**Background**

An integrator equips spectacle workshops, one customer's site at a time. Each site needs a precision dual-probe positioning stage for the bench. Two upright optical probes stand before a pair of spectacles. Each sends a visible beam through one lens to a distant target, and the operator sights along it. Volume is 10 stages a year.

**Goals**

- Probe spacing from 54 to 105 mm, even about the middle and read to 1 mm.
- Beams that can be turned to meet on a target 0.4 to 6 m away.
- Both beams tilt together, 12° each way from level, set to 0.25° and then locked. The usual working tilt is 8° toward the operator.
- Spectacles 120 to 150 mm wide and up to 100 g. They must move 12 mm fore and aft and 8 mm up and down, each way from the middle.
- All these movements are set by hand, without tools.

**Constraints**

- Footprint at most 400 mm wide and 450 mm deep, height at most 320 mm, mass at most 7 kg.
- Benches may be out of level by 10 mm in a metre. The stage must be levelled on them and must not rock.
- The integrator adds shields and fixtures to the base on site, without drilling it.
- Supply is a 5 V DC adapter with a 5.5 x 2.1 mm plug. One switch must put out both beams.
- Beams are visible, Class 2 to IEC 60825-1, below 1 mW.
- No damage from a 50 N rearward knock on top of a probe, a 60 N thumb on the tilt lock, or a 0.42 N m twist on the tilt, spacing or fore-and-aft control.
- Dry indoor use.

The designer's answer:

**What the beams ask for**

Six metres is the hard number. An error of 0.05° there moves a spot 5 mm, so play and flexing matter more than strength. The payload is only 1 N. The loads that size things come from hands: the knock, the thumb and the twist.

At ten a year I want no tooling. That means mostly sawn profile, milled and turned pieces, laser-cut sheet and bought hardware.

For the base I compare a 12 mm aluminium plate, 350 x 400, with a frame of 30 mm slotted profile. The plate weighs 0.35 x 0.40 x 0.012 x 2700 = 4.5 kg, and must be drilled for every fixture. Six rails total 2.06 m at about 275 mm² of section, or 1.5 kg, and their slots take the integrator's fixtures anywhere along them. I choose the frame. It stands on three levelling feet, two at the front corners and one at the middle of the rear, so it cannot rock. A bull's-eye level sits at the front. Two pieces of 60 x 40 x 4 angle on the front rail, 65 mm inside the front feet, hold the base down. Each has a slot that lets it down to the bench once the stage is level, and a 5 mm screw to suit the bench goes through its foot.

**One tilt for two beams**

Separate tilts would have to be matched at every setting. Instead, both probes ride on one bridge, which turns on a 12 mm cross shaft 95 mm above the bench, in two 6901 bearings.

A tangent screw of 1 mm pitch on a 40 mm arm would take 2 x 40 x sin 15° = 21 turns for the range. A single-start worm on a 60-tooth wheel takes five, at 6° a turn. The worm's lead angle is 2.1°, so the bridge cannot drive it back.

By the spots alone, 0.25° could not be set. So a black ring on the worm carries 24 marks, 0.25° of tilt apart, and a second ring on the cross shaft has a mark every 3°, which tells the turns. Both are read at lines on the housing, flush with their rims. Each ring is slit, and an M3 screw across the slit clamps it on its shaft, so that its zero can be set with the beams level.

The twist could hurt the teeth. With friction of 0.1, 0.42 N m on a worm of 8 mm pitch radius gives 0.42 / (0.008 x 0.144) = 365 N on the wheel. The handwheel therefore slips on its hub at about 0.12 N m, which leaves about 100 N. The bronze wheel is hobbed straight across, without a throat. Its flanks touch at points at first and will bed in a little.

A spring in the left support keeps the wheel on one flank. I estimate the tilting mass at 2.3 kg, centred 50 mm above the shaft. At 15° back it pulls with 2.3 x 9.81 x 0.05 x sin 15° = 0.29 N m. The spring then gives 48 N on a 12.4 mm lever, 0.60 N m the other way, so the flank does not change.

A knock on a probe's top acts 160 mm above the shaft: 50 x 0.16 = 8 N m, or 444 N on the teeth. The lock has to carry most of it. A paddle turns a brass M8 screw, which presses the wheel against its housing, so no bearing takes that thrust. A 60 N thumb at 40 mm gives 2.4 N m and about 2.4 / (0.2 x 0.008) = 1500 N. At 0.15 friction on the tip and the wheel's land, that holds 1500 x 0.15 x 0.0256 = 5.8 N m. The teeth carry the rest, about 120 N. The cover's two upper M3 screws see some 690 N each, or 137 MPa; with the thumb at the paddle's very end, 62 mm out, it is about 210 MPa.

**Spacing about the middle**

Two separate screws would leave the operator to centre the pair. One screw, Tr 12 x 3 with a right-hand and a left-hand half, moves both carriages evenly, 6 mm of spacing a turn. A spring of 7 to 22 N between the carriages takes up thread play. A nylon-tipped screw drags on the shaft and keeps the setting. Pins in the carriages stop the travel at 48 and 120 mm.

The carriages run in lined bushes on two 12 mm rods, 40 mm apart and 180 mm long between the blocks. A 5 N hand on an aim knob, 37.5 mm above the rods, loads each with 4.7 N. At mid-span the spot at 6 m then moves about 0.8 mm from rod bending. With 8 mm rods it would move about 4 mm.

The scale and both pointers lie in one plane, so there is no parallax. Their lines are engraved after anodising and stay bright.

**Aiming a probe**

Each head stands on a spindle in a bronze bush, held down by a spring. An M4 x 0.5 screw pushes a post 17 mm from the axis: 0.5 / 17 is 1.7° a turn. A return spring gives at least 110 N mm against 20 N mm of drag. The 8 mm post in a 13 mm hole stops at 8.4° each way. An 11 mm hole would stop it at 5°, and a pair 105 mm apart could then meet no nearer than 0.6 m.

Inside, a 635 nm module shines down on a 10 mm splitter cube. Half the light goes out to the target and half into a black pit beneath. The operator looks through the cube and a filter that passes a quarter of the light. The cube's nest, the pointer and the drive arm are one milled plate, so the beam stays square to the pointer.

**Holding the spectacles**

At 12° forward, the beam crosses the frame 19 mm higher than when level, so the holder needs height travel. A slider clamped in a slotted column gives 10 mm each way. About 0.5 N m on its M6 nut presses with 400 N and holds some 60 N by friction, against less than 7 N of weight. A Tr 14 x 3 screw moves the column 15 mm fore and aft.

The bridge of the spectacles lies on a tapered acetal rest under a finger clamp, and the temples lie in two notched posts. The posts slide along a slotted crossbar to suit the frame's width. That change needs a hex key.

**Leads, assembly and service**

Two modules at 35 mA and two lamps at 10 mA draw 90 mA, or 0.45 W. Each head grips its own leads, which hang to a clip on the holder's slide, then run in the slots of a centre rail and the front rail, and beside the right rail, to a box. One toggle switch there cuts both heads. Only the two heads' plugs can be swapped, and they have the same pin-out.

The base comes first, then the holder. The bridge is built aside with both supports on its shaft, and is bolted down as one. The worm goes in next, then its end play is set, then the lock, box and leads. The preload plug is under the left support, so changing that spring means lifting the bridge. The lock's paddle clamps on its screw and can be reset as the tip wears.

**Against the brief**

- Spacing: met, 48 to 120 mm. Reading to 1 mm is met if each pointer is read to half a division.
- Meeting at 0.4 m: met. At 105 mm the nearest target is 52.5 / tan 8.4° = 0.36 m. Six metres asks 0.5° and is met.
- Tilt: range met, 15° each way. 0.25° is 15° of handwheel, one mark on the worm's ring; whether the setting stays within 0.25° as the lock bites is to be tested. At 12° back, with the probes 54 mm apart, their beams meeting at 0.4 m and the holder 12 mm back, each beam would strike a square-topped column 1.8 mm below its top and 20 mm from its middle. The column's two top corners are therefore cut away by 12 mm, which leaves 5 mm between the beam's middle and the metal.
- Holder travel: met, 15 and 10 mm each way. With the holder fully forward and the bridge fully back, heads and frame are about 5 mm apart. If the holder is also fully raised, a temple post set forward for a flat frame comes within about 0.2 mm of a head. Tolerances may close that gap, so the forward travel must be cut a little; at the brief's limits 10 mm remain.
- Frames: 120 to 150 mm fit, as at 150 the posts' feet end about 94 mm from the middle of a bar that reaches 96; 100 g is met, as the height clamp holds 60 N against 7 N in all.
- Hand setting: met for every movement listed. The integrator must say whether a key for the posts will do.
- Size: met, 358 x 406 mm, and 276 mm high with the holder raised.
- Mass: estimated at 6.07 kg, to be weighed.
- Levelling: met. The feet need up to 4 mm and keep 8 mm of thread.
- Fixtures, supply and switch: met, by the rails' free slots, a 5.5 x 2.1 mm socket and one toggle for both heads.
- Laser class: modules give 0.9 mW; classification is to be tested.
- Dry indoor use: met with a film of oil on the worm, springs and pins, which are bare or blackened steel.
- Twist: the three controls slip at 0.12 or 0.35 N m; to be tested.
- Thumb and knock: to be tested with the lock on. Unlocked, a knock puts its full 444 N on the teeth, so the lock stays on except while setting. On one tooth's full face that is 444 / (7 x 0.6 x 0.42) = 252 MPa at the root, too much for cast or soft bronze. This stays open: the wheel needs hard-drawn bronze of a stated yield, or larger teeth. By my estimate, a steady push of 40 to 50 N at a head's top may already lift a front foot. So the two angles on the front rail must be screwed to the bench before use, which costs each bench two holes that the integrator hasn't agreed to yet. With the stage's own weight left out, 50 N at 255 mm above the bench asks 50 x 0.255 / 0.331 = 39 N of the pair.
- Lead slack at the widest spacing and full forward tilt: to be tested. So is the leads' room in front of the nose upright and clamp with the bridge fully back and the holder fully forward, where they may touch. If either fails, the leads' length or path must change.

design.py (build123d, millimetres) builds the pieces and their assembly, and ends with product, the parts list, where each made piece names the folder of its shop programs. Its other words: bodies: what moves as one, the first standing still; joins: how the copies of a body hold; joints: a tree, each at 0 in the pose drawn; stops: copies that meet at the end of a range; couples: gears, screws, belts and cables; followers: pushed along until they touch; springs: their two ends; cables: drawn only; order: each copy with the way it comes from, and how far; show: about six seconds of the product at work; carries: the load of its use; yearly: how many are made in a year; spec: the ratings, loads, sizes and flows of such a product; drives: what moves each axis; tools: tool points with their payload. Part 1 of 4:

FILE: design.py
"""Dual-probe positioning stage: two laser heads on a tilting bridge, before a pair of spectacles in a holder."""

import math
from functools import cache

from build123d import *


UP, DOWN, LEFT, RIGHT, FRONT, REAR = (0, 0, 1), (0, 0, -1), (-1, 0, 0), (1, 0, 0), (0, -1, 0), (0, 1, 0)
SIDES = (-1, 1)  # left, right
STANDING = (Align.CENTER, Align.CENTER, Align.MIN)

# ---------------------------------------------------------------- shop standards
PITCH = {2.5: 0.45, 3: 0.5, 4: 0.7, 5: 0.8, 6: 1, 8: 1.25}
TAP_DRILL = {2.5: 2.05, 3: 2.5, 4: 3.3, 5: 4.2, 6: 5, 8: 6.8}
CLEAR = {2.5: 2.9, 3: 3.4, 4: 4.5, 5: 5.5, 6: 6.6, 8: 9}
COUNTERBORE = {3: 6, 4: 8, 5: 10, 6: 11}
COUNTERSINK = 2.24  # diameters, for ISO 10642
LEAD = 0.5  # chamfer on bores and shaft ends
SLIP = 0.02  # comes off a shaft that slips into its bore
RUN = 0.03  # comes off a shaft that runs in a bush
GROUND = 0.04  # comes off a rod or shaft, which is then plated back to a slip fit
TIGHT = 0.03  # is added to a shaft that is pressed in, or comes off a dowel's hole
SOFT_TIGHT = 0.08  # the same on ribs and lugs of plastic
SEAT = 0.02  # comes off the seat of a bearing that is pressed in: N7
SCREW_ROOM, ROD_ROOM = 1, 0.5  # round a lead screw and a rod where they pass through a wall
RELIEF = {6: (4.6, 2)}  # at the end of a thread: diameter, width
FLAT_DEPTH, FLAT_L = 0.5, 7  # flats for set screws
CATCH_W, CATCH_DEPTH = 4.15, 1  # grooves that a set screw's tip stands in
DOWEL, DOWEL_DRILL, DOWEL_DEPTH = 4, 3.8, 6  # ISO 8734
DOWEL_TIGHT, DOWEL_SLIP = DOWEL - TIGHT, DOWEL + SLIP  # the hole that keeps a dowel, and the one that goes over it
PILOT = 0.05  # comes off a milled tenon or pilot
TICK_W = 0.3  # lines are engraved through the anodising, and stay bright

# ---------------------------------------------------------------- base
BASE_W, BASE_D = 350, 400
RAIL, RAIL_SLOT, RAIL_LIP, RAIL_CORE = 30, 8.2, 2.1, 6.8  # profile 30 x 30, slot 8
FOOT_D, FOOT_LEG, FOOT_TOE, FOOT_GAP = 12, 27, 6.5, 1
FOOT_STUD, TOE_STUD = 6.5, 14  # M6 studs
SOLE_SEAT, SOLE_T, SOLE_SUNK = 10, 1.5, 1  # a rubber sole in each toe
TOE_Z = SOLE_T - SOLE_SUNK
FOOT_H = FOOT_LEG + FOOT_GAP + FOOT_TOE + TOE_Z
RAIL_Z, DECK = FOOT_H + RAIL / 2, FOOT_H + RAIL
SIDE_X, CENTRE_X = (BASE_W - RAIL) / 2, 30
CROSS_L, CENTRE_L = BASE_W - 2 * RAIL, BASE_D - 2 * RAIL
FEET = [(-SIDE_X, RAIL / 2), (SIDE_X, RAIL / 2), (0, BASE_D - RAIL / 2)]
CAP_T = 3
BRACKET, BRACKET_W, BRACKET_T, BRACKET_HOLE = 28, 20, 4, 17
ANGLE_X, ANGLE_W, ANGLE_T, ANGLE_H, ANGLE_REACH = 95, 24, 4, 60, 40  # these hold the front rail to the bench
ANGLE_GAP, ANGLE_DROP, ANGLE_HOLE = 1, 5.5, 24  # drawn clear of the bench, and let down once the stage is level
STRIPS = {"long": (-145, 44), "short": (63, 134), "centre": (84, 150)}  # where the slot covers begin and end
LEVEL_Y, LEVEL_PLATE = 41, (90, 42, 4)
LEVEL_D, LEVEL_H, LEVEL_FLANGE, LEVEL_FLANGE_T, LEVEL_HOLES = 30, 11, 42, 2, 18

# ---------------------------------------------------------------- A1, tilt; heights from the cross shaft
TILT, TILT_RANGE = 8, 15  # as it stands, toward the operator; each way from upright
SHAFT_Y, SHAFT_UP, SHAFT_D = 114, 30, 12
SHAFT_Z = DECK + SHAFT_UP
SUPPORT_T, SUPPORT_D, SUPPORT_TOP, SUPPORT_SCREW = 25, 62, 17, 24
SUPPORT_COUNTERBORE = 8.5
TENON_L, TENON_W, TENON_H = 17, 5, 2  # under each bearing block, across its rail's slot
TENON_SEAT = (TENON_L + 1, TENON_W, TENON_H + 0.5)  # its length lets the bearings come up to their circlips
SHAFT_BEARING = (12, 24, 6, 15.8)  # 6901: bore, outside, width, inner ring
SHAFT_SEAT, SHAFT_SHOULDER_D, POCKET_DEPTH = SHAFT_BEARING[1] - SEAT, 20.5, 17.5
HUB_L, HUB_D, HUB_STEP = 11, 18, 2  # of the wheel and the preload arm
KEY_W, KEY_L, KEY_SHAFT, KEY_HUB = 4, 8, 2.5, 1.8  # DIN 6885 A 4 x 4 x 8
SHAFT_CLIP = (11.5, 1, 1.1)  # DIN 471 12 x 1: groove, ring, groove width
BEARING_X = SIDE_X - SUPPORT_T / 2
HUB_X = BEARING_X + SHAFT_BEARING[2]
KEY_X = HUB_X + HUB_L / 2
SHAFT_L = 2 * (HUB_X + HUB_L + 2.5)
ARM_POCKET, ARM_POCKET_R = (-13, 19, -13, 11), 5.5  # from y to y, from z to z
ARM_R, ARM_REACH, ARM_HEIGHT, ARM_SEAT, ARM_SEAT_D = 13, 17.5, 5, 1, 7
ARM_CLOCK = TILT  # the arm's keyway is turned so far from its underside
PRELOAD = dict(wire=1, outer=6.5, coils=13, free=28, fitted=23)  # 16 to 48 N over the tilt
SUPPORT_COVER, SUPPORT_COVER_T = (-16, 22, -20, 17), 1.5
SUPPORT_COVER_SCREWS = [(3, 14), (3, -16)]
HOUSING_D, HOUSING_TOP, HOUSING_FOOT, HOUSING_FOOT_H, HOUSING_SCREW = 44, 40, 84, 16, 33
HOUSING_COUNTERBORE = 6.5
MODULE, WHEEL_TEETH, WHEEL_FACE, WHEEL_BACKLASH = 0.6, 60, 7, 0.06
WORM_UP = 26
WHEEL_START = (SUPPORT_T - WHEEL_FACE) / 2 - SHAFT_BEARING[2]  # of the teeth, along the hub
WHEEL_LAND = SUPPORT_T - POCKET_DEPTH - SHAFT_BEARING[2]  # of the face that the brake presses on the housing
WHEEL_LAND_D, WHEEL_HUB = 32, (0.3, HUB_L - 0.2)  # the hub floats on its key
WHEEL_R = MODULE * WHEEL_TEETH / 2
WORM_R, WORM_PITCH = WORM_UP - WHEEL_R, math.pi * MODULE
WORM_CREST, WORM_ROOT = 2 * (WORM_R + MODULE), 2 * (WORM_R - 1.25 * MODULE)
WORM_HELIX = math.degrees(math.atan(MODULE / (2 * WORM_R)))
WORM_L, WORM_TIP, WORM_BORE = 16, 0.45, 18
WORM_CHAMFER = 1.5  # both ends of the thread, to below its root
WORM_END_PLAY, WORM_ROOM = 0.02, 0.3  # set with the thrust screw; before the rear bush's flange
WORM_BUSH = (6, 10, 10, 14, 2)  # bore, outside, length, flange, its thickness
WORM_SEAT = WORM_L / 2 + WORM_BUSH[4]
WORM_SPIGOT = HOUSING_D / 2 - WORM_SEAT - WORM_ROOM
WORM_TAIL, WORM_PHASE = 19, 240
WORM_CAP_T, WORM_CAP_SCREWS = 4, [(9, 10), (-9, -10)]
WHEEL_POCKET = 38.5
COVER_T, COVER_H, COVER_SPIGOT = 3, 42, 5
COVER_SCREWS = [(y, z) for y in (-17.5, 17.5) for z in (-15, 15)]
STOP_PIN_L, STOP_R, STOP_SLOT, STOP_SLOT_DEPTH = 16, 13, 5, 4.5
BRAKE_D, BRAKE_UP, BRAKE_TIP, BRAKE_END_D, BRAKE_THROW = 8, 12.5, (6, 3), 6, 45
PADDLE_T, PADDLE_GAP, PADDLE_R, PADDLE_REACH, PADDLE_HUB_R, PADDLE_WAIST = 6, 1, 22, 40, 8, 24
PADDLE_LUG, PADDLE_PINCH, PADDLE_SLIT, PADDLE_SLIT_TOP = 12, 7.5, 1, 12  # the clamp's end and its screw below the axis; its slit
BRAKE_THREAD_END = SUPPORT_T / 2 + COVER_T + PADDLE_GAP - WHEEL_FACE / 2
PADDLE_FLARE = math.degrees(math.atan2(PADDLE_R, PADDLE_WAIST) - math.asin(PADDLE_HUB_R / math.hypot(PADDLE_R, PADDLE_WAIST)))
PADDLE_NECK = Vector(PADDLE_HUB_R, 0).rotate(Axis.Z, -PADDLE_FLARE)  # where the flank leaves the hub
PADDLE_STOP = Vector(0, BRAKE_UP) + Vector(-PADDLE_HUB_R - 3.5, 11).rotate(Axis.Z, PADDLE_FLARE + BRAKE_THROW)  # an M4 screw's head
HANDWHEEL_D, HANDWHEEL_Y = 45, -45
TILT_RING_D, DEGREE_RING_D = 2 * (HOUSING_TOP - WORM_UP), HOUSING_D  # their rims are flush with the lines on the housing
RING_L, RING_GAP, INDEX_L = 12, 0.5, 5
RING_SLIT, RING_HINGE, RING_CLOCK = 1, 4, 7.5  # the slit ends short of the far rim, and is turned to lie between two marks
RING_SCREW, RING_PINCH, RING_SEAT = 7, 4.5, 4  # the clamp's screw: along the ring, out from its bore, and its head's seat from the slit's middle

# ---------------------------------------------------------------- knobs; each slips on its hub, the tilt's at about 0.12 N m and the others at 0.35
KNOB_T, KNOB_NECK_D, KNOB_NECK_L, KNOB_BORE = 13, 16, 14, 6
KNOB_STEP, KNOB_SCREW = (10, 1), 5.5  # on the spacing screw, the step bears on an inner ring
KNOB_REACH, KNOB_SPIGOT = 9, (8, 3)  # of a shaft into its hub; the spigot centres the washer
CLUTCH_WASHER, CLUTCH_SCREW = (8.4, 16, 1.6), (4, 6, 7, 3)  # nylon M8; shoulder and head, each across and long
CLUTCH_SPRING = (4.2, 8, 3.3)  # seven discs: series A (4.2 long when free) press with 170 N, the tilt's series B (3.85) with 60 N
KNOB_BORES = dict(washer=16.5, spigot=8.4, shoulder=4.1, spring=8.2)
KNOB_FLOOR = KNOB_SPIGOT[1] + CLUTCH_SCREW[1] - CLUTCH_SPRING[2]  # under the spring, from the knob's back
KNOB_HUB_L = KNOB_NECK_L + KNOB_SPIGOT[1]

# ---------------------------------------------------------------- A2, spacing; heights from the cross shaft, bridge upright
SPACING, SPACING_RANGE = 50, (48, 120)
HEAD_X = SPACING / 2
BLOCK_X, BLOCK_T, BLOCK_D = 101, 22, 60
LEG_D, LEG_BOTTOM, LEG_FLANGE, LEG_TOP, BLOCK_TOP = 30, -19, 21, 34, 64
BLOCK_SCREW_Y = 22.5
BLOCK_DOWEL_Y = 13
SPAN = BLOCK_X - BLOCK_T / 2
SCREW_Z, ROD_Y, ROD_Z, ROD_D = 48, 20, 44, 12
ROD_SOCKET, ROD_SCREW = 5, 3  # from the blocks' inner faces
SCREW_D, SCREW_PITCH, SCREW_ROOT, SCREW_TIP = 12, 3, 8.5, 1.05  # Tr 12 x 3, right and left hand
SCREW_NECK, SCREW_MIDDLE, SCREW_END = 8.4, 5, 87
SCREW_CHAMFER = (SCREW_D - SCREW_NECK) / 2  # each thread's ends, down to the neck
SCREW_BEARING = (6, 19, 6, 10.2)  # 626
SCREW_SEAT, SCREW_SHOULDER_D = SCREW_BEARING[1], 16  # H7: the blocks slide over the outer rings
SCREW_FLOAT = 0.5  # behind the right bearing
NUT_D, NUT_L, NUT_BORE, NUT_ROOT = 18, 20, 9, 12.5
ROD_BUSH = (12, 14, 25)
CARRIAGE_IN, CARRIAGE_OUT, CARRIAGE_BOTTOM, CARRIAGE_TOP = -7, 23, 35, 63  # across from the head's axis
BUFFER_Y, BUFFER_Z, BUFFER_PINS = -10, 39, (30, 16)  # each carriage's stop pins, inner and outer, behind the front rod
BUFFER_OUT = (SPACING_RANGE[0] / 2 + CARRIAGE_IN, SPAN - SPACING_RANGE[1] / 2 - CARRIAGE_OUT)  # the inner ones meet each other, the outer ones the end blocks
TAIL_L, TAIL_ROOM = 13.5, 14.5  # of the screw in the right block, where the drag screw bears
BACKLASH = dict(wire=1, outer=15, coils=18, free=140, fitted=SPACING + 2 * CARRIAGE_IN)  # 7 to 22 N over the spacing
SCALE_L, SCALE_H, SCALE_T, SCALE_Z, SCALE_SET = 230, 10, 3, 28, 2.5
SCALE_SLOT_X, SCALE_SLOT_L, SCALE_SCREW_X = 99, 21, 8
TICKS, TICK_LENGTHS = 80, (2.5, 4, 5.5)  # each way; units, fives, tens
POINTER_TOP, POINTER_BAR, POINTER_TIP, POINTER_LINE = 62, 52, 33.3, 12
POINTER_SCREWS, POINTER_SCREW_Z = (5.3, 11.7), 57.5

# ---------------------------------------------------------------- A3 and A4, aim; across from the head's axis
AIM_RANGE, AIM_ARM, AIM_Z, AIM_PITCH = 8.4, 17, 18.5, 0.5
AIM_IN, AIM_OUT, AIM_H, AIM_FLANGE_T = -13, 28, 31, 6
AIM_TOE, AIM_FRONT = -33, -13
AIM_REAR, AIM_HEEL = 19, 30
AIM_SCREWS = [(0, -22), (17, -22), (8, 24.5)]
AIM_KNOB_D, AIM_KNOB_T, AIM_KNOB_Y, AIM_KNOB_SEAT = 20, 12, -18, 8
POST_D, POST_HOLE, POST_DEPTH, POST_SHANK, POST_SEAT, POST_SEAT_D = 8, 13, 19, 6, 2, 5.4
AIM_THREAD, AIM_RELIEF = -AIM_KNOB_Y - POST_D / 2, (3.3, 1.1)
AIM_SPRING = dict(wire=0.7, outer=4.8, coils=8, free=15, fitted=11)
PIVOT_BUSH = (8, 12, 12, 16, 2)
FLANGE_PROUD = 0.5  # the bush's flange over the block
PIVOT_FLANGE_ROOM, PIVOT_PASS = 16.5, 8.5
PIVOT_SHOULDER, PIVOT_RECESS, SHIM_T = 14, 18, 0.5
PIVOT_SPRING = dict(wire=1, outer=11, coils=4, free=14, fitted=9)  # holds the head down with 12 N, a drag of 20 N mm against the aim spring's 110 or more
PIVOT_CLIP = (7.6, 0.8, 0.9)  # DIN 471 8 x 0.8: groove, ring, groove width
DIAL_Z = CARRIAGE_TOP + AIM_H
DIAL_W, DIAL_T, DIAL_OUT = 26, 6, 27  # the aim scale, on its block
BLADE_T, BLADE_TAPER, BLADE_TIP, BLADE_TIP_W = 2, 42, 62, 14
DIAL_STEP_X, DIAL_STEP, DIAL_SCREWS = -6.5, 2.5, [(-10, -10), (-10, 10)]
DIAL_R, DIAL_TICKS = 52, (3, 5.5)  # a tick to a degree: units, fives
PLATE_Z, PLATE_GAP, PLATE_T = DIAL_Z + FLANGE_PROUD, 1, 5
HUB_UP = DIAL_T + PLATE_GAP - FLANGE_PROUD  # of the head plate's hub, which stands on the bush's flange
PLATE_TOP = HUB_UP + PLATE_T
PLATE_HUB_D, PLATE_ARM_W, PLATE_ARM_L = 15, 12, 23
WING_T, WING_TIP, WING_TIP_W = 2.5, 51.5, 0.6  # the pointer over the aim scale
HEAD_Z = PLATE_Z + PLATE_TOP
HEAD_D, HEAD_H, EYE_Z, EYE_D, LAMP_Z, LAMP_D = 25, 54, 27, 15, 46, 8
HEAD_BORE, HEAD_SCREW_Z, HEAD_FLAT, SPLITTER = 15, 9, 7, 10
SPLITTER_Z = PLATE_TOP + EYE_Z - SPLITTER / 2
NEST, NEST_LAND, NEST_H = SPLITTER + 0.15, 5, 1.5  # the cube is held against two of the four lands while its epoxy sets, and so lies square to the pointer
TRAP_D, TRAP_DEPTH = 5, 12  # a black pit under the cube swallows the half of the beam that goes through
EYE_SEAT, EYE_PASS, GLASS_T = 4.5, 13, 1.5
HEAD_BORE_L = EYE_Z + SPLITTER / 2 + 1
SPINDLE_SEAT, SPINDLE_TIGHT, SPINDLE_IN = 10, 0.04, 11  # in the head plate
LAMP_SEAT, LAMP_DEPTH, LAMP_L = LAMP_D + 0.2, 6.5, 4.5
LASER_D, LASER_L, LASER_Z, LASER_BORE = 6, 12, 34, 6.6
LASER_PIN, LAMP_PIN, PIN_L = 0.8, 1.27, 1.5  # from the axis
TRIM_Z, TRIM_ANGLES = (36.5, 43.5), (-110, 0, 110)  # two rings of three screws; degrees from the rear
WIRE_ROOM, WIRE_ROOM_TOP, LEAD_HOLE = 4.5, 49, 2.5
GRIP_Z, GRIP_DEPTH, GRIP_TIP = 51, 14.5, 0.25  # a nylon-tipped screw pinches both leads in their hole

# ---------------------------------------------------------------- A5 and A6, holder
DEPTH_RANGE, HEIGHT_RANGE = 15, 10
SLIDE_Y, SLIDE_UP = 198, 16
SLIDE_Z = DECK + SLIDE_UP
SLIDE_BLOCK_W, SLIDE_BLOCK_T, SLIDE_BLOCK_H, SLIDE_FOOT_W, SLIDE_FOOT_H = 74, 15, 31, 104, 13
SLIDE_GRIP = 9.5  # under the heads of the blocks' screws
SLIDE_BEARING = (9, 26, 8, 14.4)  # 629
SLIDE_SHOULDER_D, SLIDE_BUSH_SUNK = 22, 5
SLIDE_KEEPERS = [(-12.8, 9.6), (12.8, 9.6)]
SLIDE_TONGUE = (2 * CENTRE_X - RAIL - 2 * PILOT, 3.5)  # between the centre rails
CLIP_Z, CLIP_REACH, CLIP_R, CLIP_T, CLIP_WASHER = 71.5, 10, 3.2, 2.4, (4.3, 9, 0.8)  # the leads' clip, over the right centre rail
SLIDE_ROD_D, SLIDE_ROD_X, SLIDE_SOCKET, SLIDE_BUSH = 8, 19, 8, (8, 10, 20)
SLIDE_SCREW_D, SLIDE_ROOT, SLIDE_NECK, SLIDE_KNOB_D = 14, 10.5, 10.4, 30  # Tr 14 x 3
SLIDE_CHAMFER = (SLIDE_SCREW_D - SLIDE_NECK) / 2  # both ends of the thread, down to the neck
SLIDE_NUT_D, SLIDE_NUT_L, SLIDE_NUT_BORE, SLIDE_NUT_ROOT = 20, 18, 11, 14.5
SADDLE_W, SADDLE_L, SADDLE_H, SADDLE_WALL, SADDLE_TOP = 54, 30, 28, 10, 35
SADDLE_Y = SLIDE_Y + SLIDE_BLOCK_T + DEPTH_RANGE
SLIDE_L = 2 * (SLIDE_BLOCK_T + DEPTH_RANGE) + SADDLE_L
COLUMN_W, COLUMN_T, COLUMN_BOTTOM, COLUMN_TOP, COLUMN_SLOT = 46, 10, 97, 206, 12
COLUMN_CORNER = 12  # cut away at the top, where the beams of a narrow pair pass
COLUMN_SCREWS = [(9, 111), (-9, 102)]
COLUMN_DOWELS = [(-18, 106.5), (18, 106.5)]
BAR, BAR_L, BAR_Y, BAR_Z = 20, 192, 195, 186.5
BAR_SLOT, BAR_LIP, BAR_CORE = 6.2, 1.6, 4.2  # profile 20 x 20, slot 6
BAR_FRONT, BAR_REAR, BAR_TOP = BAR_Y - BAR / 2, BAR_Y + BAR / 2, BAR_Z + BAR / 2
SLIDER_W, SLIDER_BOTTOM, SLIDER_TOP, CLAMP_Z = 36, 149, 199, 175.5
SLIDER_T = SADDLE_Y - COLUMN_T - BAR_REAR
TONGUE_Z, TONGUE_L, TONGUE_H, SLIDER_SCREW_X = 170, 40, 6, 12
SLIDER_LEDGE = 3  # the crossbar lies on it
UPRIGHT_W, UPRIGHT_TIP_W, UPRIGHT_T, UPRIGHT_WAIST = 12, 10, 12, 215
UPRIGHT_TIP, UPRIGHT_TOP = 245, 253  # between these it is parallel, and keys the clamp's pad
UPRIGHT_LEDGE = 2.5  # lies on the crossbar
NOSE_Y = BAR_FRONT + UPRIGHT_LEDGE
NOSE_BOTTOM, NOSE_TOP, NOSE_W, NOSE_TOP_W, NOSE_T, NOSE_SCREWS = 220, 243, 25, 11.7, 10, (224.5, 231)
STUD_SUNK, SLIDER_SUNK, UPRIGHT_SUNK, CLAMP_SUNK = 6.5, 5.5, 4.5, 5  # depths of the counterbores
CLAMP_WASHER = (6.4, 18, 1.6)  # ISO 7093 M6
CLAMP_D, CLAMP_H, CLAMP_Y = 22, 14, 180
CLAMP_CUP, CLAMP_THREAD = (19, 4), 12.5
PAD_T, PAD_PLAY, PAD_TAPER, PAD_TOE, PAD_TOE_W = 2, 0.2, 3, 13, 12  # the toe narrows, to pass between the rims
TEMPLE_X, TEMPLE_W, TEMPLE_T, TEMPLE_TOP = 68, 20, 8, 248.5
TEMPLE_FOOT, TEMPLE_FOOT_T, TEMPLE_SCREW, NOTCH_W, NOTCH_Z = 42, 7.5, 16, 6, 240
TEMPLE_SET, TEMPLE_TOE = (-5.5, 11), 5.5  # the posts are set fore and aft, for flat fronts and up to 16.5 of wrap
TROUGH_L, TROUGH_W, TROUGH_H, VEE = 37, 10, 15, 60  # carries the notch on behind the spectacles' centre of mass
FRAME_W, FRAME_T, FRAME_BRIDGE, FRAME_TEMPLE_L = 140, 4, 250, 135
FRAME_WRAP, FRAME_TEMPLE_T = 420, 3  # radius of the front
FRAME_END = BAR_REAR - TEMPLE_T - NOSE_Y  # both end pieces lie against the posts
VEE_Z, VEE_TOP = (NOTCH_Z + (w - FRAME_TEMPLE_T) / 2 / math.tan(math.radians(VEE / 2)) for w in (0, NOTCH_W))
CLAMP_SEAT = FRAME_BRIDGE + PAD_T

# ---------------------------------------------------------------- switch box; from the middle of its underside
BOX_Y, BOX_L, BOX_H = 282, 64, 40
BOX_EAR, BOX_EAR_T, BOX_SCREW = 15, 5, 39.5
BOX_WALL, BOX_END, BOX_DEPTH, LID_T = 3, 6, 20, 2
LID_SCREWS = [(y, z) for y in (-29, 29) for z in (5.5, 34.5)]
BOX_PORT_X, SWITCH_Y, SOCKET_Z, GROMMET_Z = 3, 15, 15, 12.5
SWITCH_HOLE, GROMMET_HOLE, GROMMET_ROOM, GROMMET_WALL = 6.2, 6, 11, 1.5
BOARD, BOARD_AT, BOARD_SPACER = (30, 28, 1.6), (-9, 20), 3
BOARD_HOLES = [(-11, -10), (11, 10)]
BOARD_PLUGS = {"J1": (10, -9), "J2": (10, 1), "J3": (-10, 9.5), "J4": (-10, 0.5)}  # feed from the supply socket, loop through the switch, left and right head
EH_2 = dict(ways=2, pitch=2.5, pin=0.64, hole=1, length=7.5, sides=(-2.2, 1.6))  # JST EH
PH_2 = dict(ways=2, pitch=2, pin=0.5, hole=0.75, length=5.9, sides=(-2.8, 1.7))  # JST PH
PH_3 = dict(PH_2, ways=3, length=7.9)  # JST PH; its middle way stays empty
PLUG_KINDS = {"J1": EH_2, "J2": PH_3, "J3": PH_2, "J4": PH_2}  # only the heads share a plug, and they share their pin-out too
HEADER_H, HEADER_WALL, HEADER_FLOOR, HEADER_TAIL, PLUG_H, PLUG_RIM = 6, 0.5, 1.5, 3.4, 8, 1
BOX_FLOOR = SUPPORT_T / 2 - BOX_DEPTH


# ================================================================ features
def at(point, way=UP, across=None):
    """A place whose z axis points along way."""
    return Plane(point, x_dir=across, z_dir=way).location


def mouths(way, *points):
    """Places on a face that looks along way."""
    return Locations(*[at(point, way) for point in points])


class Turned(BasePartObject):
    """A body of revolution about z, from its outline of (diameter, z)."""

    def __init__(self, *outline, mode=Mode.ADD):
        section = Face(Wire.make_polygon([(d / 2, 0, z) for d, z in outline]))
        super().__init__(Solid.revolve(section, 360, Axis.Z), mode=mode)


class Bore(Turned):
    """A hole down from its mouth, in steps of (diameter, depth), with a lead-in and a drill's point if wanted."""

    def __init__(self, *steps, lead=0, point=False):
        outline, top = [(0, 0)] + [(steps[0][0] + 2 * lead, 0)] * bool(lead), lead
        for d, depth in steps:
            outline += [(d, -top), (d, -depth)]
            top = depth
        tip = steps[-1][0] / 2 / math.tan(math.radians(59)) * point
        super().__init__(*outline, (0, -top - tip), mode=Mode.SUBTRACT)


def tapped(d, depth):
    """A blind thread, drilled two pitches deeper."""
    Bore((d, depth), (TAP_DRILL[d], depth + 2 * PITCH[d]), point=True)


def dowel_hole(d, depth=DOWEL_DEPTH):
    """Blind and reamed, and drilled a little deeper."""
    Bore((d, depth), (DOWEL_DRILL, depth + 1), lead=0.3, point=True)


class Tick(BasePartObject):
    """A line along y, engraved with a 90 degree point."""

    def __init__(self, length):
        vee = Face(Wire.make_polygon([(-TICK_W, 0, TICK_W / 2), (0, 0, -TICK_W / 2), (TICK_W, 0, TICK_W / 2)]))
        super().__init__(Solid.extrude(vee, (0, length, 0)), mode=Mode.SUBTRACT)


def stud(d, length):
    """A thread on a shoulder, with its relief and a chamfer to below its root."""
    root, width = RELIEF[d]
    Turned((0, 0), (root, 0), (root, width), (d, width), (d, length - (d - root) / 2), (root, length), (0, length))


def counterbored(d, sunk, depth):
    Bore((COUNTERBORE[d], sunk), (CLEAR[d], depth))


def countersunk(d, depth):
    Bore((CLEAR[d], depth), lead=(COUNTERSINK * d - CLEAR[d]) / 2)


def block(xs, ys, zs, mode=Mode.ADD):
    """A box between these faces."""
    with Locations(tuple(sum(pair) / 2 for pair in (xs, ys, zs))):
        Box(*(abs(b - a) for a, b in (xs, ys, zs)), mode=mode)


def both(size):
    return -size / 2, size / 2


def flat(d, z, depth=FLAT_DEPTH):
    """A set screw's flat on the +x side of a shaft."""
    block((d / 2 - depth, d), both(d), (z - FLAT_L / 2, z + FLAT_L / 2), Mode.SUBTRACT)


def groove(d, root, z0, z1):
    Turned((root, z0), (d + 1, z0), (d + 1, z1), (root, z1), mode=Mode.SUBTRACT)


def catch_groove(d, z):
    """A set screw's tip stands in it, and holds the piece endwise at any turn."""
    groove(d, d - 2 * CATCH_DEPTH, z - CATCH_W / 2, z + CATCH_W / 2)


def thread_blank(d, z0, z1, bevel):
    """Both ends are chamfered to below the root, so that the ridge runs out with no feather edge."""
    Turned((0, z0), (d - 2 * bevel, z0), (d, z0 + bevel), (d, z1 - bevel), (d - 2 * bevel, z1), (0, z1))


def helix_groove(root, crest, tip, angle, pitch, first, turns, left=False):
    """A thread's groove, tip wide at its root; its middle crosses +x at z = first and at each pitch after."""
    past = (crest + math.copysign(0.4, crest - root)) / 2
    flank = tip / 2 + abs(past - root / 2) * math.tan(math.radians(angle / 2))
    section = Face(Wire.make_polygon([(root / 2, 0, -tip / 2), (root / 2, 0, tip / 2), (past, 0, flank), (past, 0, -flank)]))
    turn = Solid.sweep(section, Wire([Edge.make_helix(pitch, pitch, root / 2, lefthand=left)]), is_frenet=True)
    for k in range(turns):
        with Locations((0, 0, first + k * pitch)):
            add(turn, mode=Mode.SUBTRACT)


def keyway(angle=0):
    """DIN 6885 keyway through a hub on the cross shaft, toward +x."""
    with Locations(Rot(0, 0, angle)):
        block((0, SHAFT_D / 2 + KEY_HUB), both(KEY_W), (0, HUB_L), Mode.SUBTRACT)


def left_hand(piece):
    with BuildPart() as other:
        add(piece)
        mirror(about=Plane.YZ, mode=Mode.REPLACE)
    return other.part


# ================================================================ base
def slotted_profile(size, length, slot, lip, core, room, shoulder, depth, void=0):
    """An extrusion with four T-slots, along z about its middle."""
    face, floor = size / 2, room / 2 - (depth - shoulder)
    half = [(slot / 2, face), (slot / 2, face - lip), (room / 2, face - lip), (room / 2, face - shoulder), (floor, face - depth)]
    with BuildPart() as rail:
        with BuildSketch():
            RectangleRounded(size, size, size / 15)
            with PolarLocations(0, 4):
                Polygon(*[(-x, y) for x, y in half], *half[::-1], align=None, mode=Mode.SUBTRACT)
            Circle(core / 2, mode=Mode.SUBTRACT)
            if void:
                with GridLocations(size - void - 3, size - void - 3, 2, 2):
                    RectangleRounded(void, void, 0.8, mode=Mode.SUBTRACT)
        extrude(amount=length / 2, both=True)
    return rail.part


def base_rail(length):
    return slotted_profile(RAIL, length, RAIL_SLOT, RAIL_LIP, RAIL_CORE, room=17, shoulder=5.4, depth=10, void=4)


def make_side_rail():
    """Its top looks toward -y. A seat across the slot takes the bearing block's tenon."""
    length, width, depth = TENON_SEAT
    with BuildPart() as rail:
        add(base_rail(BASE_D))
        with BuildSketch(Plane.XZ.offset(RAIL / 2)):
            with Locations((0, SHAFT_Y - BASE_D / 2)):
                SlotOverall(length, width)
        extrude(amount=-depth, mode=Mode.SUBTRACT)
    return rail.part


def make_cross_rail():
    return base_rail(CROSS_L)


def make_centre_rail():
    return base_rail(CENTRE_L)


def make_foot_leg():
    with BuildPart() as leg:
        Turned((0, 0), (FOOT_D - 2 * LEAD, 0), (FOOT_D, LEAD), (FOOT_D, FOOT_LEG), (0, FOOT_LEG))
        with Locations((0, 0, FOOT_LEG)):
            stud(6, FOOT_STUD)
        with mouths(DOWN, (0, 0, 0)):
            tapped(6, TOE_STUD + 2)
    return leg.part


def make_foot_toe():
    with BuildPart() as toe:
        Turned((0, 0), (FOOT_D - 0.6, 0), (FOOT_D, 0.3), (FOOT_D, FOOT_TOE - LEAD), (FOOT_D - 2 * LEAD, FOOT_TOE), (0, FOOT_TOE))
        with mouths(DOWN, (0, 0, 0)):
            Bore((SOLE_SEAT, SOLE_SUNK))
        with Locations((0, 0, FOOT_TOE)):
            stud(6, TOE_STUD)  # the levelling thread
    return toe.part


def make_foot_sole():
    with BuildPart() as sole:
        Cylinder((SOLE_SEAT - 0.3) / 2, SOLE_T, align=STANDING)
    return sole.part


def make_bench_angle():
    """Its face on the front rail lies at y = 0, and its underside at z = 0. A screw through its foot goes into the bench."""
    with BuildPart() as angle:
        block(both(ANGLE_W), (0, ANGLE_T), (0, ANGLE_H))
        block(both(ANGLE_W), (0, ANGLE_REACH), (0, ANGLE_T))
        with BuildSketch(Plane.XZ):
            with Locations((0, RAIL_Z - ANGLE_GAP + ANGLE_DROP / 2)):
                SlotCenterToCenter(ANGLE_DROP, CLEAR[6], rotation=90)
        extrude(amount=-ANGLE_T, mode=Mode.SUBTRACT)
        with mouths(UP, (0, ANGLE_HOLE, ANGLE_T)):
            Bore((CLEAR[5], ANGLE_T))
    return angle.part


def make_level_plate():
    with BuildPart() as plate:
        with BuildSketch():
            RectangleRounded(*LEVEL_PLATE[:2], 1)
        extrude(amount=LEVEL_PLATE[2])
        with mouths(UP, *[(s * CENTRE_X, 0, LEVEL_PLATE[2]) for s in SIDES]):
            Bore((CLEAR[6], LEVEL_PLATE[2]))
        with mouths(UP, *[(s * LEVEL_HOLES, 0, LEVEL_PLATE[2]) for s in SIDES]):
            Bore((2.5, LEVEL_PLATE[2]))  # M2.5
    return plate.part


# ================================================================ A1, tilt
def tenon():
    with BuildSketch(Plane.XY.offset(-SHAFT_UP), mode=Mode.PRIVATE) as outline:
        SlotOverall(TENON_L, TENON_W - PILOT)
    extrude(outline.sketch, amount=-TENON_H)


def make_left_support():
    outer, inner = both(SUPPORT_T)
    y0, y1, z0, z1 = ARM_POCKET
    with BuildPart() as support:
        block((outer, inner), both(SUPPORT_D), (-SHAFT_UP, SUPPORT_TOP))
        tenon()
        with mouths(RIGHT, (inner, 0, 0)):
            Bore((SHAFT_SEAT, SHAFT_BEARING[2]), (SHAFT_SHOULDER_D, SUPPORT_T - POCKET_DEPTH), lead=LEAD)  # seat for a 6901
        with BuildSketch(Plane.YZ.offset(outer)):
            with Locations(((y0 + y1) / 2, (z0 + z1) / 2)):
                RectangleRounded(y1 - y0, z1 - z0, ARM_POCKET_R)
        extrude(amount=POCKET_DEPTH, mode=Mode.SUBTRACT)
        with mouths(UP, *[(0, s * SUPPORT_SCREW, SUPPORT_TOP) for s in SIDES]):
            counterbored(6, SUPPORT_COUNTERBORE, SUPPORT_TOP + SHAFT_UP)
        with mouths(DOWN, (0, ARM_R, -SHAFT_UP)):
            Bore((8, 11), (TAP_DRILL[8], SHAFT_UP + z0 + ARM_POCKET_R))  # guides the spring above its M8 plug
        with mouths(LEFT, *[(outer, y, z) for y, z in SUPPORT_COVER_SCREWS]):
            tapped(3, 6)
    return support.part


def make_support_cover():
    y0, y1, z0, z1 = SUPPORT_COVER
    with BuildPart() as cover:
        with BuildSketch():
            with Locations(((y0 + y1) / 2, (z0 + z1) / 2)):
                RectangleRounded(y1 - y0, z1 - z0, 2)
            with Locations(*SUPPORT_COVER_SCREWS):
                Circle(CLEAR[3] / 2, mode=Mode.SUBTRACT)
        extrude(amount=SUPPORT_COVER_T)
    return cover.part


def make_preload_arm():
    """The spring presses its underside, and keeps the worm wheel on one flank."""
    with BuildPart() as arm:
        with BuildSketch(Plane.XY.offset(HUB_STEP)) as outline:
            Circle(HUB_D / 2)
            Rectangle(ARM_REACH, ARM_HEIGHT, align=(Align.MIN, Align.MAX))
            fillet([v for v in outline.vertices() if abs(v.Y + ARM_HEIGHT) < 0.01 or abs(v.X - HUB_D / 2) < 0.01], 3)
        extrude(amount=HUB_L - HUB_STEP)
        Cylinder(HUB_D / 2, HUB_STEP, align=STANDING)
        with mouths(UP, (0, 0, HUB_L)):
            Bore((SHAFT_D, HUB_L), lead=LEAD)
        keyway(-ARM_CLOCK)
        with mouths(REAR, (ARM_R, ARM_HEIGHT, SUPPORT_T / 2 - SHAFT_BEARING[2])):
            Bore((ARM_SEAT_D, ARM_HEIGHT + ARM_SEAT))
    return arm.part


def make_worm_housing():
    inner, outer = both(SUPPORT_T)
    rear, foot_top = HOUSING_D / 2, HOUSING_FOOT_H - SHAFT_UP
    with BuildPart() as housing:
        block((inner, outer), both(HOUSING_D), (-SHAFT_UP, HOUSING_TOP))
        block((inner, outer), both(HOUSING_FOOT), (-SHAFT_UP, foot_top))
        tenon()
        with mouths(LEFT, (inner, 0, 0)):
            Bore((SHAFT_SEAT, SHAFT_BEARING[2]), (SHAFT_SHOULDER_D, SUPPORT_T - POCKET_DEPTH), lead=LEAD)  # seat for a 6901
        with mouths(RIGHT, (outer, 0, 0)):
            Bore((WHEEL_POCKET, POCKET_DEPTH), lead=LEAD)
        with mouths(REAR, (0, rear, WORM_UP)):
            Bore((WORM_BORE, rear + WORM_SEAT), (WORM_BUSH[1], HOUSING_D), lead=LEAD)
        with mouths(RIGHT, *[(outer, y, z) for y, z in COVER_SCREWS]):
            tapped(3, 6)
        with mouths(REAR, *[(x, rear, WORM_UP + z) for x, z in WORM_CAP_SCREWS]):
            tapped(3, 7)
        with mouths(UP, *[(0, s * HOUSING_SCREW, foot_top) for s in SIDES]):
            counterbored(6, HOUSING_COUNTERBORE, HOUSING_FOOT_H)
        with Locations(at((0, -rear, HOUSING_TOP), UP, RIGHT), at((inner, -rear, 0), FRONT, DOWN)):
            Tick(INDEX_L)  # where the tilt ring and the degree ring are read
    return housing.part


def make_wheel_cover():
    """Lies on the housing at z = 0. Its arc slot ends the tilt, and it carries the brake screw and the paddle's stop."""
    swing = TILT_RANGE - math.degrees((STOP_SLOT - DOWEL) / 2 / STOP_R)
    with BuildPart() as cover:
        with BuildSketch():
            RectangleRounded(HOUSING_D, COVER_H, 2)
        extrude(amount=COVER_T)
        with BuildSketch():
            Circle(WHEEL_POCKET / 2 - 0.05)
        extrude(amount=-COVER_SPIGOT)
        with BuildSketch(Plane.XY.offset(-COVER_SPIGOT)):
            SlotArc(Edge.make_circle(STOP_R, start_angle=270 - swing, end_angle=270 + swing), STOP_SLOT)
        extrude(amount=STOP_SLOT_DEPTH, mode=Mode.SUBTRACT)
        with mouths(UP, (0, BRAKE_UP, COVER_T)):
            Bore((BRAKE_D, COVER_T + COVER_SPIGOT))  # M8
        with mouths(UP, (PADDLE_STOP.X, PADDLE_STOP.Y, COVER_T)):
            Bore((4, COVER_T + COVER_SPIGOT))  # M4
        with mouths(UP, *[(y, z, COVER_T) for y, z in COVER_SCREWS]):
            countersunk(3, COVER_T)
    return cover.part


def make_worm_cap():
    """Its thrust screw bears on the worm's tail, and keeps the worm's shoulder at the front bush."""
    with BuildPart() as cap:
        with BuildSketch():
            RectangleRounded(SUPPORT_T, 2 * (HOUSING_TOP - WORM_UP), 2)
        extrude(amount=WORM_CAP_T)
        Turned((0, 0), (WORM_BORE - RUN, 0), (WORM_BORE - RUN, LEAD - WORM_SPIGOT), (WORM_BORE - RUN - 2 * LEAD, -WORM_SPIGOT), (0, -WORM_SPIGOT))
        with mouths(DOWN, (0, 0, -WORM_SPIGOT)):
            Bore((WORM_BUSH[1], WORM_BUSH[2]), (5, WORM_SPIGOT + WORM_CAP_T), lead=LEAD)  # the bush's seat, and M5
        with mouths(UP, *[(-x, z, WORM_CAP_T) for x, z in WORM_CAP_SCREWS]):
            Bore((CLEAR[3], WORM_CAP_T))
    return cap.part


SHAFT_GROUND = BEARING_X - SHAFT_CLIP[2]


def make_cross_shaft():
    """Soft, and ground all along: undersize and plated where the legs slip on, and to a bare h6 at the ends, for the bearings."""
    root, _, width = SHAFT_CLIP
    with BuildPart() as shaft:
        Cylinder(SHAFT_D / 2, SHAFT_L)
        chamfer(shaft.edges().filter_by(GeomType.CIRCLE), LEAD)
        groove(SHAFT_D, SHAFT_D - GROUND, -SHAFT_GROUND, SHAFT_GROUND)
        for s in SIDES:
            groove(SHAFT_D, root, s * SHAFT_GROUND, s * BEARING_X)
            groove(SHAFT_D, root, s * (HUB_X + HUB_L), s * (HUB_X + HUB_L + width))
            flat(SHAFT_D, s * BLOCK_X, 2 * FLAT_DEPTH)
        with BuildSketch(Plane.YZ.offset(SHAFT_D / 2)):
            with Locations((0, -KEY_X), (0, KEY_X)):
                SlotOverall(KEY_L, KEY_W, rotation=90)
        extrude(amount=-KEY_SHAFT, mode=Mode.SUBTRACT)
    return shaft.part


def involute_wheel(turn):
    """The outline of the wheel's teeth, with a tooth's middle so many degrees from +x."""
    pressure = math.radians(20)
    radii = (WHEEL_R - 1.25 * MODULE, WHEEL_R, WHEEL_R + MODULE)

    def point(tooth, side, r):
        roll = math.acos(WHEEL_R * math.cos(pressure) / r)
        half = (WORM_PITCH / 2 - WHEEL_BACKLASH) / (2 * WHEEL_R) + math.tan(pressure) - pressure - math.tan(roll) + roll
        return Vector(r, 0).rotate(Axis.Z, turn + 360 * tooth / WHEEL_TEETH + side * math.degrees(half))

    edges = []
    for k in range(WHEEL_TEETH):
        rising, falling = [point(k, -1, r) for r in radii], [point(k, 1, r) for r in radii[::-1]]
        edges += [Edge.make_three_point_arc(*rising), Edge.make_line(rising[2], falling[0]), Edge.make_three_point_arc(*falling), Edge.make_line(falling[2], point(k + 1, -1, radii[0]))]
    return Wire(edges)


WHEEL_BLANK = [(0, WHEEL_HUB[0]), (HUB_D, WHEEL_HUB[0]), (HUB_D, WHEEL_LAND), (WHEEL_LAND_D, WHEEL_LAND), (WHEEL_LAND_D, WHEEL_START), (HUB_D, WHEEL_START), (HUB_D, WHEEL_HUB[1]), (0, WHEEL_HUB[1])]


def make_worm_wheel():
    """The brake screw presses its land on the housing, so that no bearing takes the force."""
    twist = math.degrees(WHEEL_FACE / 2 * math.tan(math.radians(WORM_HELIX)) / WHEEL_R)
    with BuildPart() as wheel:
        add(Solid.make_loft([Pos(Z=WHEEL_START) * involute_wheel(-twist), Pos(Z=WHEEL_START + WHEEL_FACE) * involute_wheel(twist)], ruled=True))
        Turned(*WHEEL_BLANK)
        with mouths(DOWN, (0, 0, WHEEL_HUB[0])):
            Bore((SHAFT_D, HUB_L), lead=LEAD)
        keyway()
        with mouths(UP, (0, -STOP_R, WHEEL_START + WHEEL_FACE)):
            Bore((DOWEL_TIGHT, HUB_L))
    return wheel.part


def make_worm():
    """Its middle is at the origin, and the handwheel's end toward +z."""
    journal, nose = KNOB_BORE - RUN, KNOB_REACH - HANDWHEEL_Y
    with BuildPart() as worm:
        thread_blank(WORM_CREST, *both(WORM_L), WORM_CHAMFER)
        helix_groove(WORM_ROOT, WORM_CREST, WORM_TIP, 40, WORM_PITCH, -5 * WORM_PITCH, 10)
        Turned((0, -WORM_TAIL), (journal - 2 * LEAD, -WORM_TAIL), (journal, LEAD - WORM_TAIL), (journal, nose - LEAD), (journal - 2 * LEAD, nose), (0, nose))
        flat(KNOB_BORE, KNOB_SCREW - HANDWHEEL_Y)
    return worm.part


def marked_ring(d, bore, marks):
    """Its marks start from the face at z = 0. It is slit, and clamped on its shaft, so that zero can be set."""
    with BuildPart() as ring:
        Turned((0, 0), (d, 0), (d, RING_L - LEAD), (d - 2 * LEAD, RING_L), (0, RING_L))
        with mouths(UP, (0, 0, RING_L)):
            Bore((bore, RING_L), lead=LEAD)
        with Locations(Rot(0, 0, RING_CLOCK)):
            block(both(RING_SLIT), (-d, d / 2 - RING_HINGE), (0, RING_L), Mode.SUBTRACT)
        with Locations(Rot(0, 0, RING_CLOCK) * at((d / 2, -bore / 2 - RING_PINCH, RING_SCREW), RIGHT)):
            Bore((COUNTERBORE[3], d / 2 - RING_SEAT), (CLEAR[3], d / 2), (3, d / 2 + 7), (TAP_DRILL[3], d / 2 + 8), point=True)  # M3 pinch screw
        for degrees, length in marks:
            with Locations(Rot(0, 0, degrees) * at((d / 2, 0, 0), RIGHT, REAR)):
                Tick(length)
    return ring.part


def make_tilt_ring():
    """Turns with the worm: a mark to 0.25 degrees of tilt, longer at whole degrees and longest at zero."""
    return marked_ring(TILT_RING_D, KNOB_BORE, [(15 * k, TICK_LENGTHS[(k % 4 == 0) + (k == 0)]) for k in range(24)])


def make_degree_ring():
    """Turns with the bridge: a mark to 3 degrees, longer at each whole turn of the worm and longest at zero."""
    return marked_ring(DEGREE_RING_D, SHAFT_D, [(degrees, TICK_LENGTHS[(degrees % 6 == 0) + (degrees == 0)]) for degrees in range(-TILT_RANGE, TILT_RANGE + 1, 3)])


def make_brake_screw():
    """Its tip, at z = 0, bears on the worm wheel's face; its other end is knurled for the paddle."""
    (tip, tip_l), end, top = BRAKE_TIP, BRAKE_END_D, BRAKE_THREAD_END + PADDLE_T
    with BuildPart() as screw:
        Turned((0, 0), (tip, 0), (tip, tip_l - 1), (BRAKE_D, tip_l), (BRAKE_D, BRAKE_THREAD_END), (0, BRAKE_THREAD_END))  # M8
        Turned((0, BRAKE_THREAD_END), (end, BRAKE_THREAD_END), (end, top - LEAD), (end - 2 * LEAD, top), (0, top))
    return screw.part


def paddle_blank():
    half = [(PADDLE_R, PADDLE_REACH), (PADDLE_R, PADDLE_WAIST), (PADDLE_NECK.X, PADDLE_NECK.Y), (PADDLE_NECK.X, -PADDLE_LUG)]
    with BuildPart() as blank:
        with BuildSketch() as outline:
            with BuildLine():
                Polyline(*half, *[(-x, y) for x, y in half[::-1]])
                ThreePointArc((-PADDLE_R, PADDLE_REACH), (0, PADDLE_REACH + PADDLE_R), (PADDLE_R, PADDLE_REACH))
            make_face()
            fillet(outline.vertices().filter_by(lambda v: abs(v.Y - PADDLE_WAIST) < 0.01), 15)
            fillet(outline.vertices().group_by(Axis.Y)[0], 1)
        extrude(amount=PADDLE_T)
    return blank.part


def make_paddle():
    """Its slit hub is clamped on the brake screw once that bites, with the paddle upright; it is set anew when the tip wears."""
    with BuildPart() as paddle:
        add(paddle_blank())
        with mouths(DOWN, (0, 0, 0)):
            Bore((BRAKE_END_D, PADDLE_T), lead=0.3)
        with mouths(RIGHT, (PADDLE_NECK.X, -PADDLE_PINCH, PADDLE_T / 2)):
            Bore((CLEAR[3], PADDLE_NECK.X), (3, 2 * PADDLE_NECK.X))  # M3 pinch screw
        block(both(PADDLE_SLIT), (-PADDLE_LUG, PADDLE_SLIT_TOP), (0, PADDLE_T), Mode.SUBTRACT)
    return paddle.part


def make_knob_hub():
    (step_d, step), spigot = KNOB_STEP, KNOB_SPIGOT[0]
    with BuildPart() as hub:
        Turned((0, 0), (step_d, 0), (step_d, step), (KNOB_NECK_D - 0.6, step), (KNOB_NECK_D, step + 0.3), (KNOB_NECK_D, KNOB_NECK_L), (spigot, KNOB_NECK_L),
               (spigot, KNOB_HUB_L - LEAD), (spigot - 2 * LEAD, KNOB_HUB_L), (0, KNOB_HUB_L))
        with mouths(DOWN, (0, 0, 0)):
            Bore((KNOB_BORE, KNOB_REACH + 0.5), (3, KNOB_HUB_L), lead=LEAD)  # the shaft's seat, and M3 for the clutch screw
        with mouths(RIGHT, (KNOB_NECK_D / 2, 0, KNOB_SCREW)):
            Bore((4, KNOB_NECK_D / 2))  # M4 set screw on the shaft's flat
    return hub.part


def knob(d):
    """Its back lies at z = 0. Disc springs under the clutch screw's head press it on the hub's nylon washer."""
    with BuildPart() as wheel:
        Cylinder(d / 2, KNOB_T, align=STANDING)
        chamfer(wheel.edges().filter_by(GeomType.CIRCLE), 1)
        with mouths(DOWN, (0, 0, 0)):
            Bore((KNOB_BORES["washer"], CLUTCH_WASHER[2]), (KNOB_BORES["spigot"], KNOB_SPIGOT[1] + 0.5), (KNOB_BORES["shoulder"], KNOB_T))
        with mouths(UP, (0, 0, KNOB_T)):
            Bore((KNOB_BORES["spring"], KNOB_T - KNOB_FLOOR), lead=LEAD)
    return wheel.part


def make_handwheel():
    return knob(HANDWHEEL_D)


# ================================================================ A2, spacing
def make_bridge_leg():
    with BuildPart() as leg:
        block(both(BLOCK_T), both(LEG_D), (LEG_BOTTOM, LEG_FLANGE))
        block(both(BLOCK_T), both(BLOCK_D), (LEG_FLANGE, LEG_TOP))
        for s, way in zip(SIDES, (LEFT, RIGHT)):
            with mouths(way, (s * BLOCK_T / 2, 0, 0)):
                Bore((SHAFT_D, BLOCK_T / 2), lead=LEAD)
        with mouths(DOWN, *[(0, s * BLOCK_SCREW_Y, LEG_FLANGE) for s in SIDES]):
            Bore((CLEAR[8], LEG_TOP - LEG_FLANGE))
        with mouths(REAR, (0, LEG_D / 2, 0)):
            Bore((6, LEG_D / 2))  # M6 set screw on the shaft's flat
        with mouths(FRONT, (SCALE_SCREW_X, -BLOCK_D / 2, SCALE_Z)):
            tapped(3, 6)
        with mouths(UP, *[(0, s * BLOCK_DOWEL_Y, LEG_TOP) for s in SIDES]):
            dowel_hole(DOWEL_TIGHT)
    return leg.part


def end_block(side):
    """The spacing screw's axis is the x axis. The left block locates the screw between two bearings."""
    inner, way = -side * BLOCK_T / 2, (-side, 0, 0)
    top, bottom, rod = BLOCK_TOP - SCREW_Z, LEG_TOP - SCREW_Z, ROD_Z - SCREW_Z
    with BuildPart() as end:
        block(both(BLOCK_T), both(BLOCK_D), (bottom, top))
        with mouths(way, (inner, 0, 0)):
            Bore((SCREW_SEAT, SCREW_BEARING[2] + SCREW_FLOAT), (SCREW_SHOULDER_D, TAIL_ROOM), lead=LEAD)  # seat for a 626
        if side < 0:
            with mouths(LEFT, (-inner, 0, 0)):
                Bore((SCREW_SEAT, BLOCK_T), lead=LEAD)  # right through, for the pair and its spacer
            with mouths(DOWN, (0, 0, bottom)):
                Bore((4, -bottom))  # M4 set screw in the spacer's groove
        else:
            with mouths(UP, (0, 0, top)):
                Bore((4, top))  # M4 drag screw
        with mouths(way, *[(inner, s * ROD_Y, rod) for s in SIDES]):
            Bore((ROD_D, ROD_SOCKET), lead=LEAD)
        with mouths(UP, *[(inner + side * ROD_SCREW, s * ROD_Y, top) for s in SIDES]):
            Bore((CLEAR[3], 7), (3, top - rod))  # M3 set screws on the rods
        with mouths(DOWN, *[(0, s * BLOCK_SCREW_Y, bottom) for s in SIDES]):
            tapped(8, 14)
        with mouths(DOWN, *[(0, s * BLOCK_DOWEL_Y, bottom) for s in SIDES]):
            dowel_hole(DOWEL_SLIP, DOWEL_DEPTH + LEAD)
    return end.part


def make_left_end_block():
    return end_block(-1)


def make_right_end_block():
    return end_block(1)


SPACER_D, SPACER_L = SCREW_SEAT - SLIP, BLOCK_T - 2 * SCREW_BEARING[2]
SPACER_BORE, SPACER_FACE, INNER_SPACER_BORE = 9, 15, 6.1


def make_bearing_spacer():
    """Lies between the outer rings of the pair, and takes the screw's thrust into the block."""
    sunk = (SPACER_FACE - SPACER_BORE) / 2
    with BuildPart() as spacer:
        Turned((SPACER_BORE, sunk), (SPACER_FACE, 0), (SPACER_D - 0.6, 0), (SPACER_D, 0.3), (SPACER_D, SPACER_L - 0.3), (SPACER_D - 0.6, SPACER_L), (SPACER_FACE, SPACER_L), (SPACER_BORE, SPACER_L - sunk))
        catch_groove(SCREW_BEARING[1], SPACER_L / 2)
    return spacer.part


def make_inner_spacer():
    """Lies between the inner rings, so that each bearing is pressed home by that ring alone."""
    return sleeve(INNER_SPACER_BORE, SCREW_NECK, SPACER_L)


def ground_rod(d, length):
    with BuildPart() as rod:
        Cylinder((d - GROUND) / 2, length)
        chamfer(rod.edges().filter_by(GeomType.CIRCLE), LEAD)
    return rod.part


def make_guide_rod():
    return ground_rod(ROD_D, 2 * (SPAN + ROD_SOCKET) - 0.2)


SCREW_TURNS = math.ceil((SCREW_END - SCREW_MIDDLE) / SCREW_PITCH) + 1
SCREW_FIRST = SCREW_MIDDLE - SCREW_PITCH / 2  # where the right-hand groove begins

def make_spacing_screw():
    """Right-handed toward +z and left-handed toward the knob, so that the carriages part evenly."""
    journal, spigot, outer, tail = SCREW_BEARING[0], KNOB_BORE - SLIP, -SPAN - BLOCK_T, SPAN + TAIL_L
    knob_end = outer - KNOB_REACH
    with BuildPart() as screw:
        Turned((0, knob_end), (spigot - 2 * LEAD, knob_end), (spigot, knob_end + LEAD), (spigot, outer + LEAD), (journal, outer + LEAD), (journal, -SPAN), (SCREW_NECK, -SPAN),
               (SCREW_NECK, SPAN), (journal, SPAN), (journal, tail - LEAD), (journal - 2 * LEAD, tail), (0, tail))
        thread_blank(SCREW_D, SCREW_MIDDLE, SCREW_END, SCREW_CHAMFER)
        thread_blank(SCREW_D, -SCREW_END, -SCREW_MIDDLE, SCREW_CHAMFER)
        helix_groove(SCREW_ROOT, SCREW_D, SCREW_TIP, 30, SCREW_PITCH, SCREW_FIRST, SCREW_TURNS)
        helix_groove(SCREW_ROOT, SCREW_D, SCREW_TIP, 30, SCREW_PITCH, -SCREW_FIRST - SCREW_TURNS * SCREW_PITCH, SCREW_TURNS, left=True)
        flat(KNOB_BORE, outer - KNOB_SCREW)
    return screw.part


NUT_X = HEAD_X + CARRIAGE_OUT - NUT_L


def groove_phase(screw_first, nut_at):
    """Where a nut's groove begins, so that it lies over the screw's ridge."""
    return (screw_first + SCREW_PITCH / 2 - nut_at) % SCREW_PITCH - 2 * SCREW_PITCH


def nut_blank(d, length, bore, root):
    """Both mouths are countersunk to below the thread's root."""
    outside, mouth = d - SLIP, root + LEAD
    sunk = (mouth - bore) / 2
    with BuildPart() as blank:
        Turned((bore, sunk), (mouth, 0), (outside - 2 * LEAD, 0), (outside, LEAD), (outside, length - LEAD), (outside - 2 * LEAD, length), (mouth, length), (bore, length - sunk))
        catch_groove(d, length / 2)
    return blank.part


def lead_nut(d, length, bore, root, first, left=False):
    with BuildPart() as nut:
        add(nut_blank(d, length, bore, root))
        helix_groove(root, bore, SCREW_TIP, 30, SCREW_PITCH, first, length // SCREW_PITCH + 4, left)
    return nut.part


NUT_FIRST = groove_phase(SCREW_FIRST, NUT_X)


def make_left_nut():
    return lead_nut(NUT_D, NUT_L, NUT_BORE, NUT_ROOT, NUT_FIRST, left=True)


def make_right_nut():
    return lead_nut(NUT_D, NUT_L, NUT_BORE, NUT_ROOT, NUT_FIRST)


NUT_SCREW_X = CARRIAGE_OUT - NUT_L / 2


@cache
def make_right_carriage():
    """The origin is where the head's axis meets the spacing screw's."""
    top, width = CARRIAGE_TOP - SCREW_Z, CARRIAGE_OUT - CARRIAGE_IN
    with BuildPart() as carriage:
        block((CARRIAGE_IN, CARRIAGE_OUT), both(BLOCK_D), (CARRIAGE_BOTTOM - SCREW_Z, top))
        with mouths(RIGHT, (CARRIAGE_OUT, 0, 0)):
            Bore((NUT_D, NUT_L), (SCREW_D + SCREW_ROOM, width), lead=LEAD)
        with mouths(RIGHT, *[(CARRIAGE_OUT, s * ROD_Y, ROD_Z - SCREW_Z) for s in SIDES]):
            Bore((ROD_BUSH[1], ROD_BUSH[2]), (ROD_D + ROD_ROOM, width), lead=LEAD)
        for x, way, length, out in zip((CARRIAGE_IN, CARRIAGE_OUT), (LEFT, RIGHT), BUFFER_PINS, BUFFER_OUT):
            with mouths(way, (x, BUFFER_Y, BUFFER_Z - SCREW_Z)):
                dowel_hole(DOWEL_TIGHT, length - out)
        with mouths(UP, (NUT_SCREW_X, 0, top)):
            Bore((4, top))  # M4 set screw in the nut's groove
        with mouths(UP, *[(x, y, top) for x, y in AIM_SCREWS]):
            tapped(4, 7.5)
        with mouths(FRONT, *[(x, -BLOCK_D / 2, POINTER_SCREW_Z - SCREW_Z) for x in POINTER_SCREWS]):
            tapped(3, 6)
    return carriage.part


def make_left_carriage():
    return left_hand(make_right_carriage())


@cache
def make_right_pointer():
    """Its tip is at the origin."""
    top, bar = POINTER_TOP - POINTER_TIP, POINTER_BAR - POINTER_TIP
    with BuildPart() as pointer:
        with BuildSketch() as outline:
            Polygon((-0.6, 0), (0.6, 0), (11.5, bar), (CARRIAGE_OUT + 1, bar), (CARRIAGE_OUT + 1, top), (CARRIAGE_IN, top), (CARRIAGE_IN, bar - 4), align=None)
            fillet(outline.vertices().filter_by(lambda v: v.Y > 1), 1)
            with Locations(*[(x, POINTER_SCREW_Z - POINTER_TIP) for x in POINTER_SCREWS]):
                Circle(CLEAR[3] / 2, mode=Mode.SUBTRACT)
        extrude(amount=SCALE_T)
        with Locations((0, 0, SCALE_T)):
            Tick(POINTER_LINE)
    return pointer.part


def make_left_pointer():
    return left_hand(make_right_pointer())


def tick_length(mm):
    return TICK_LENGTHS[(mm % 5 == 0) + (mm % 10 == 0)]
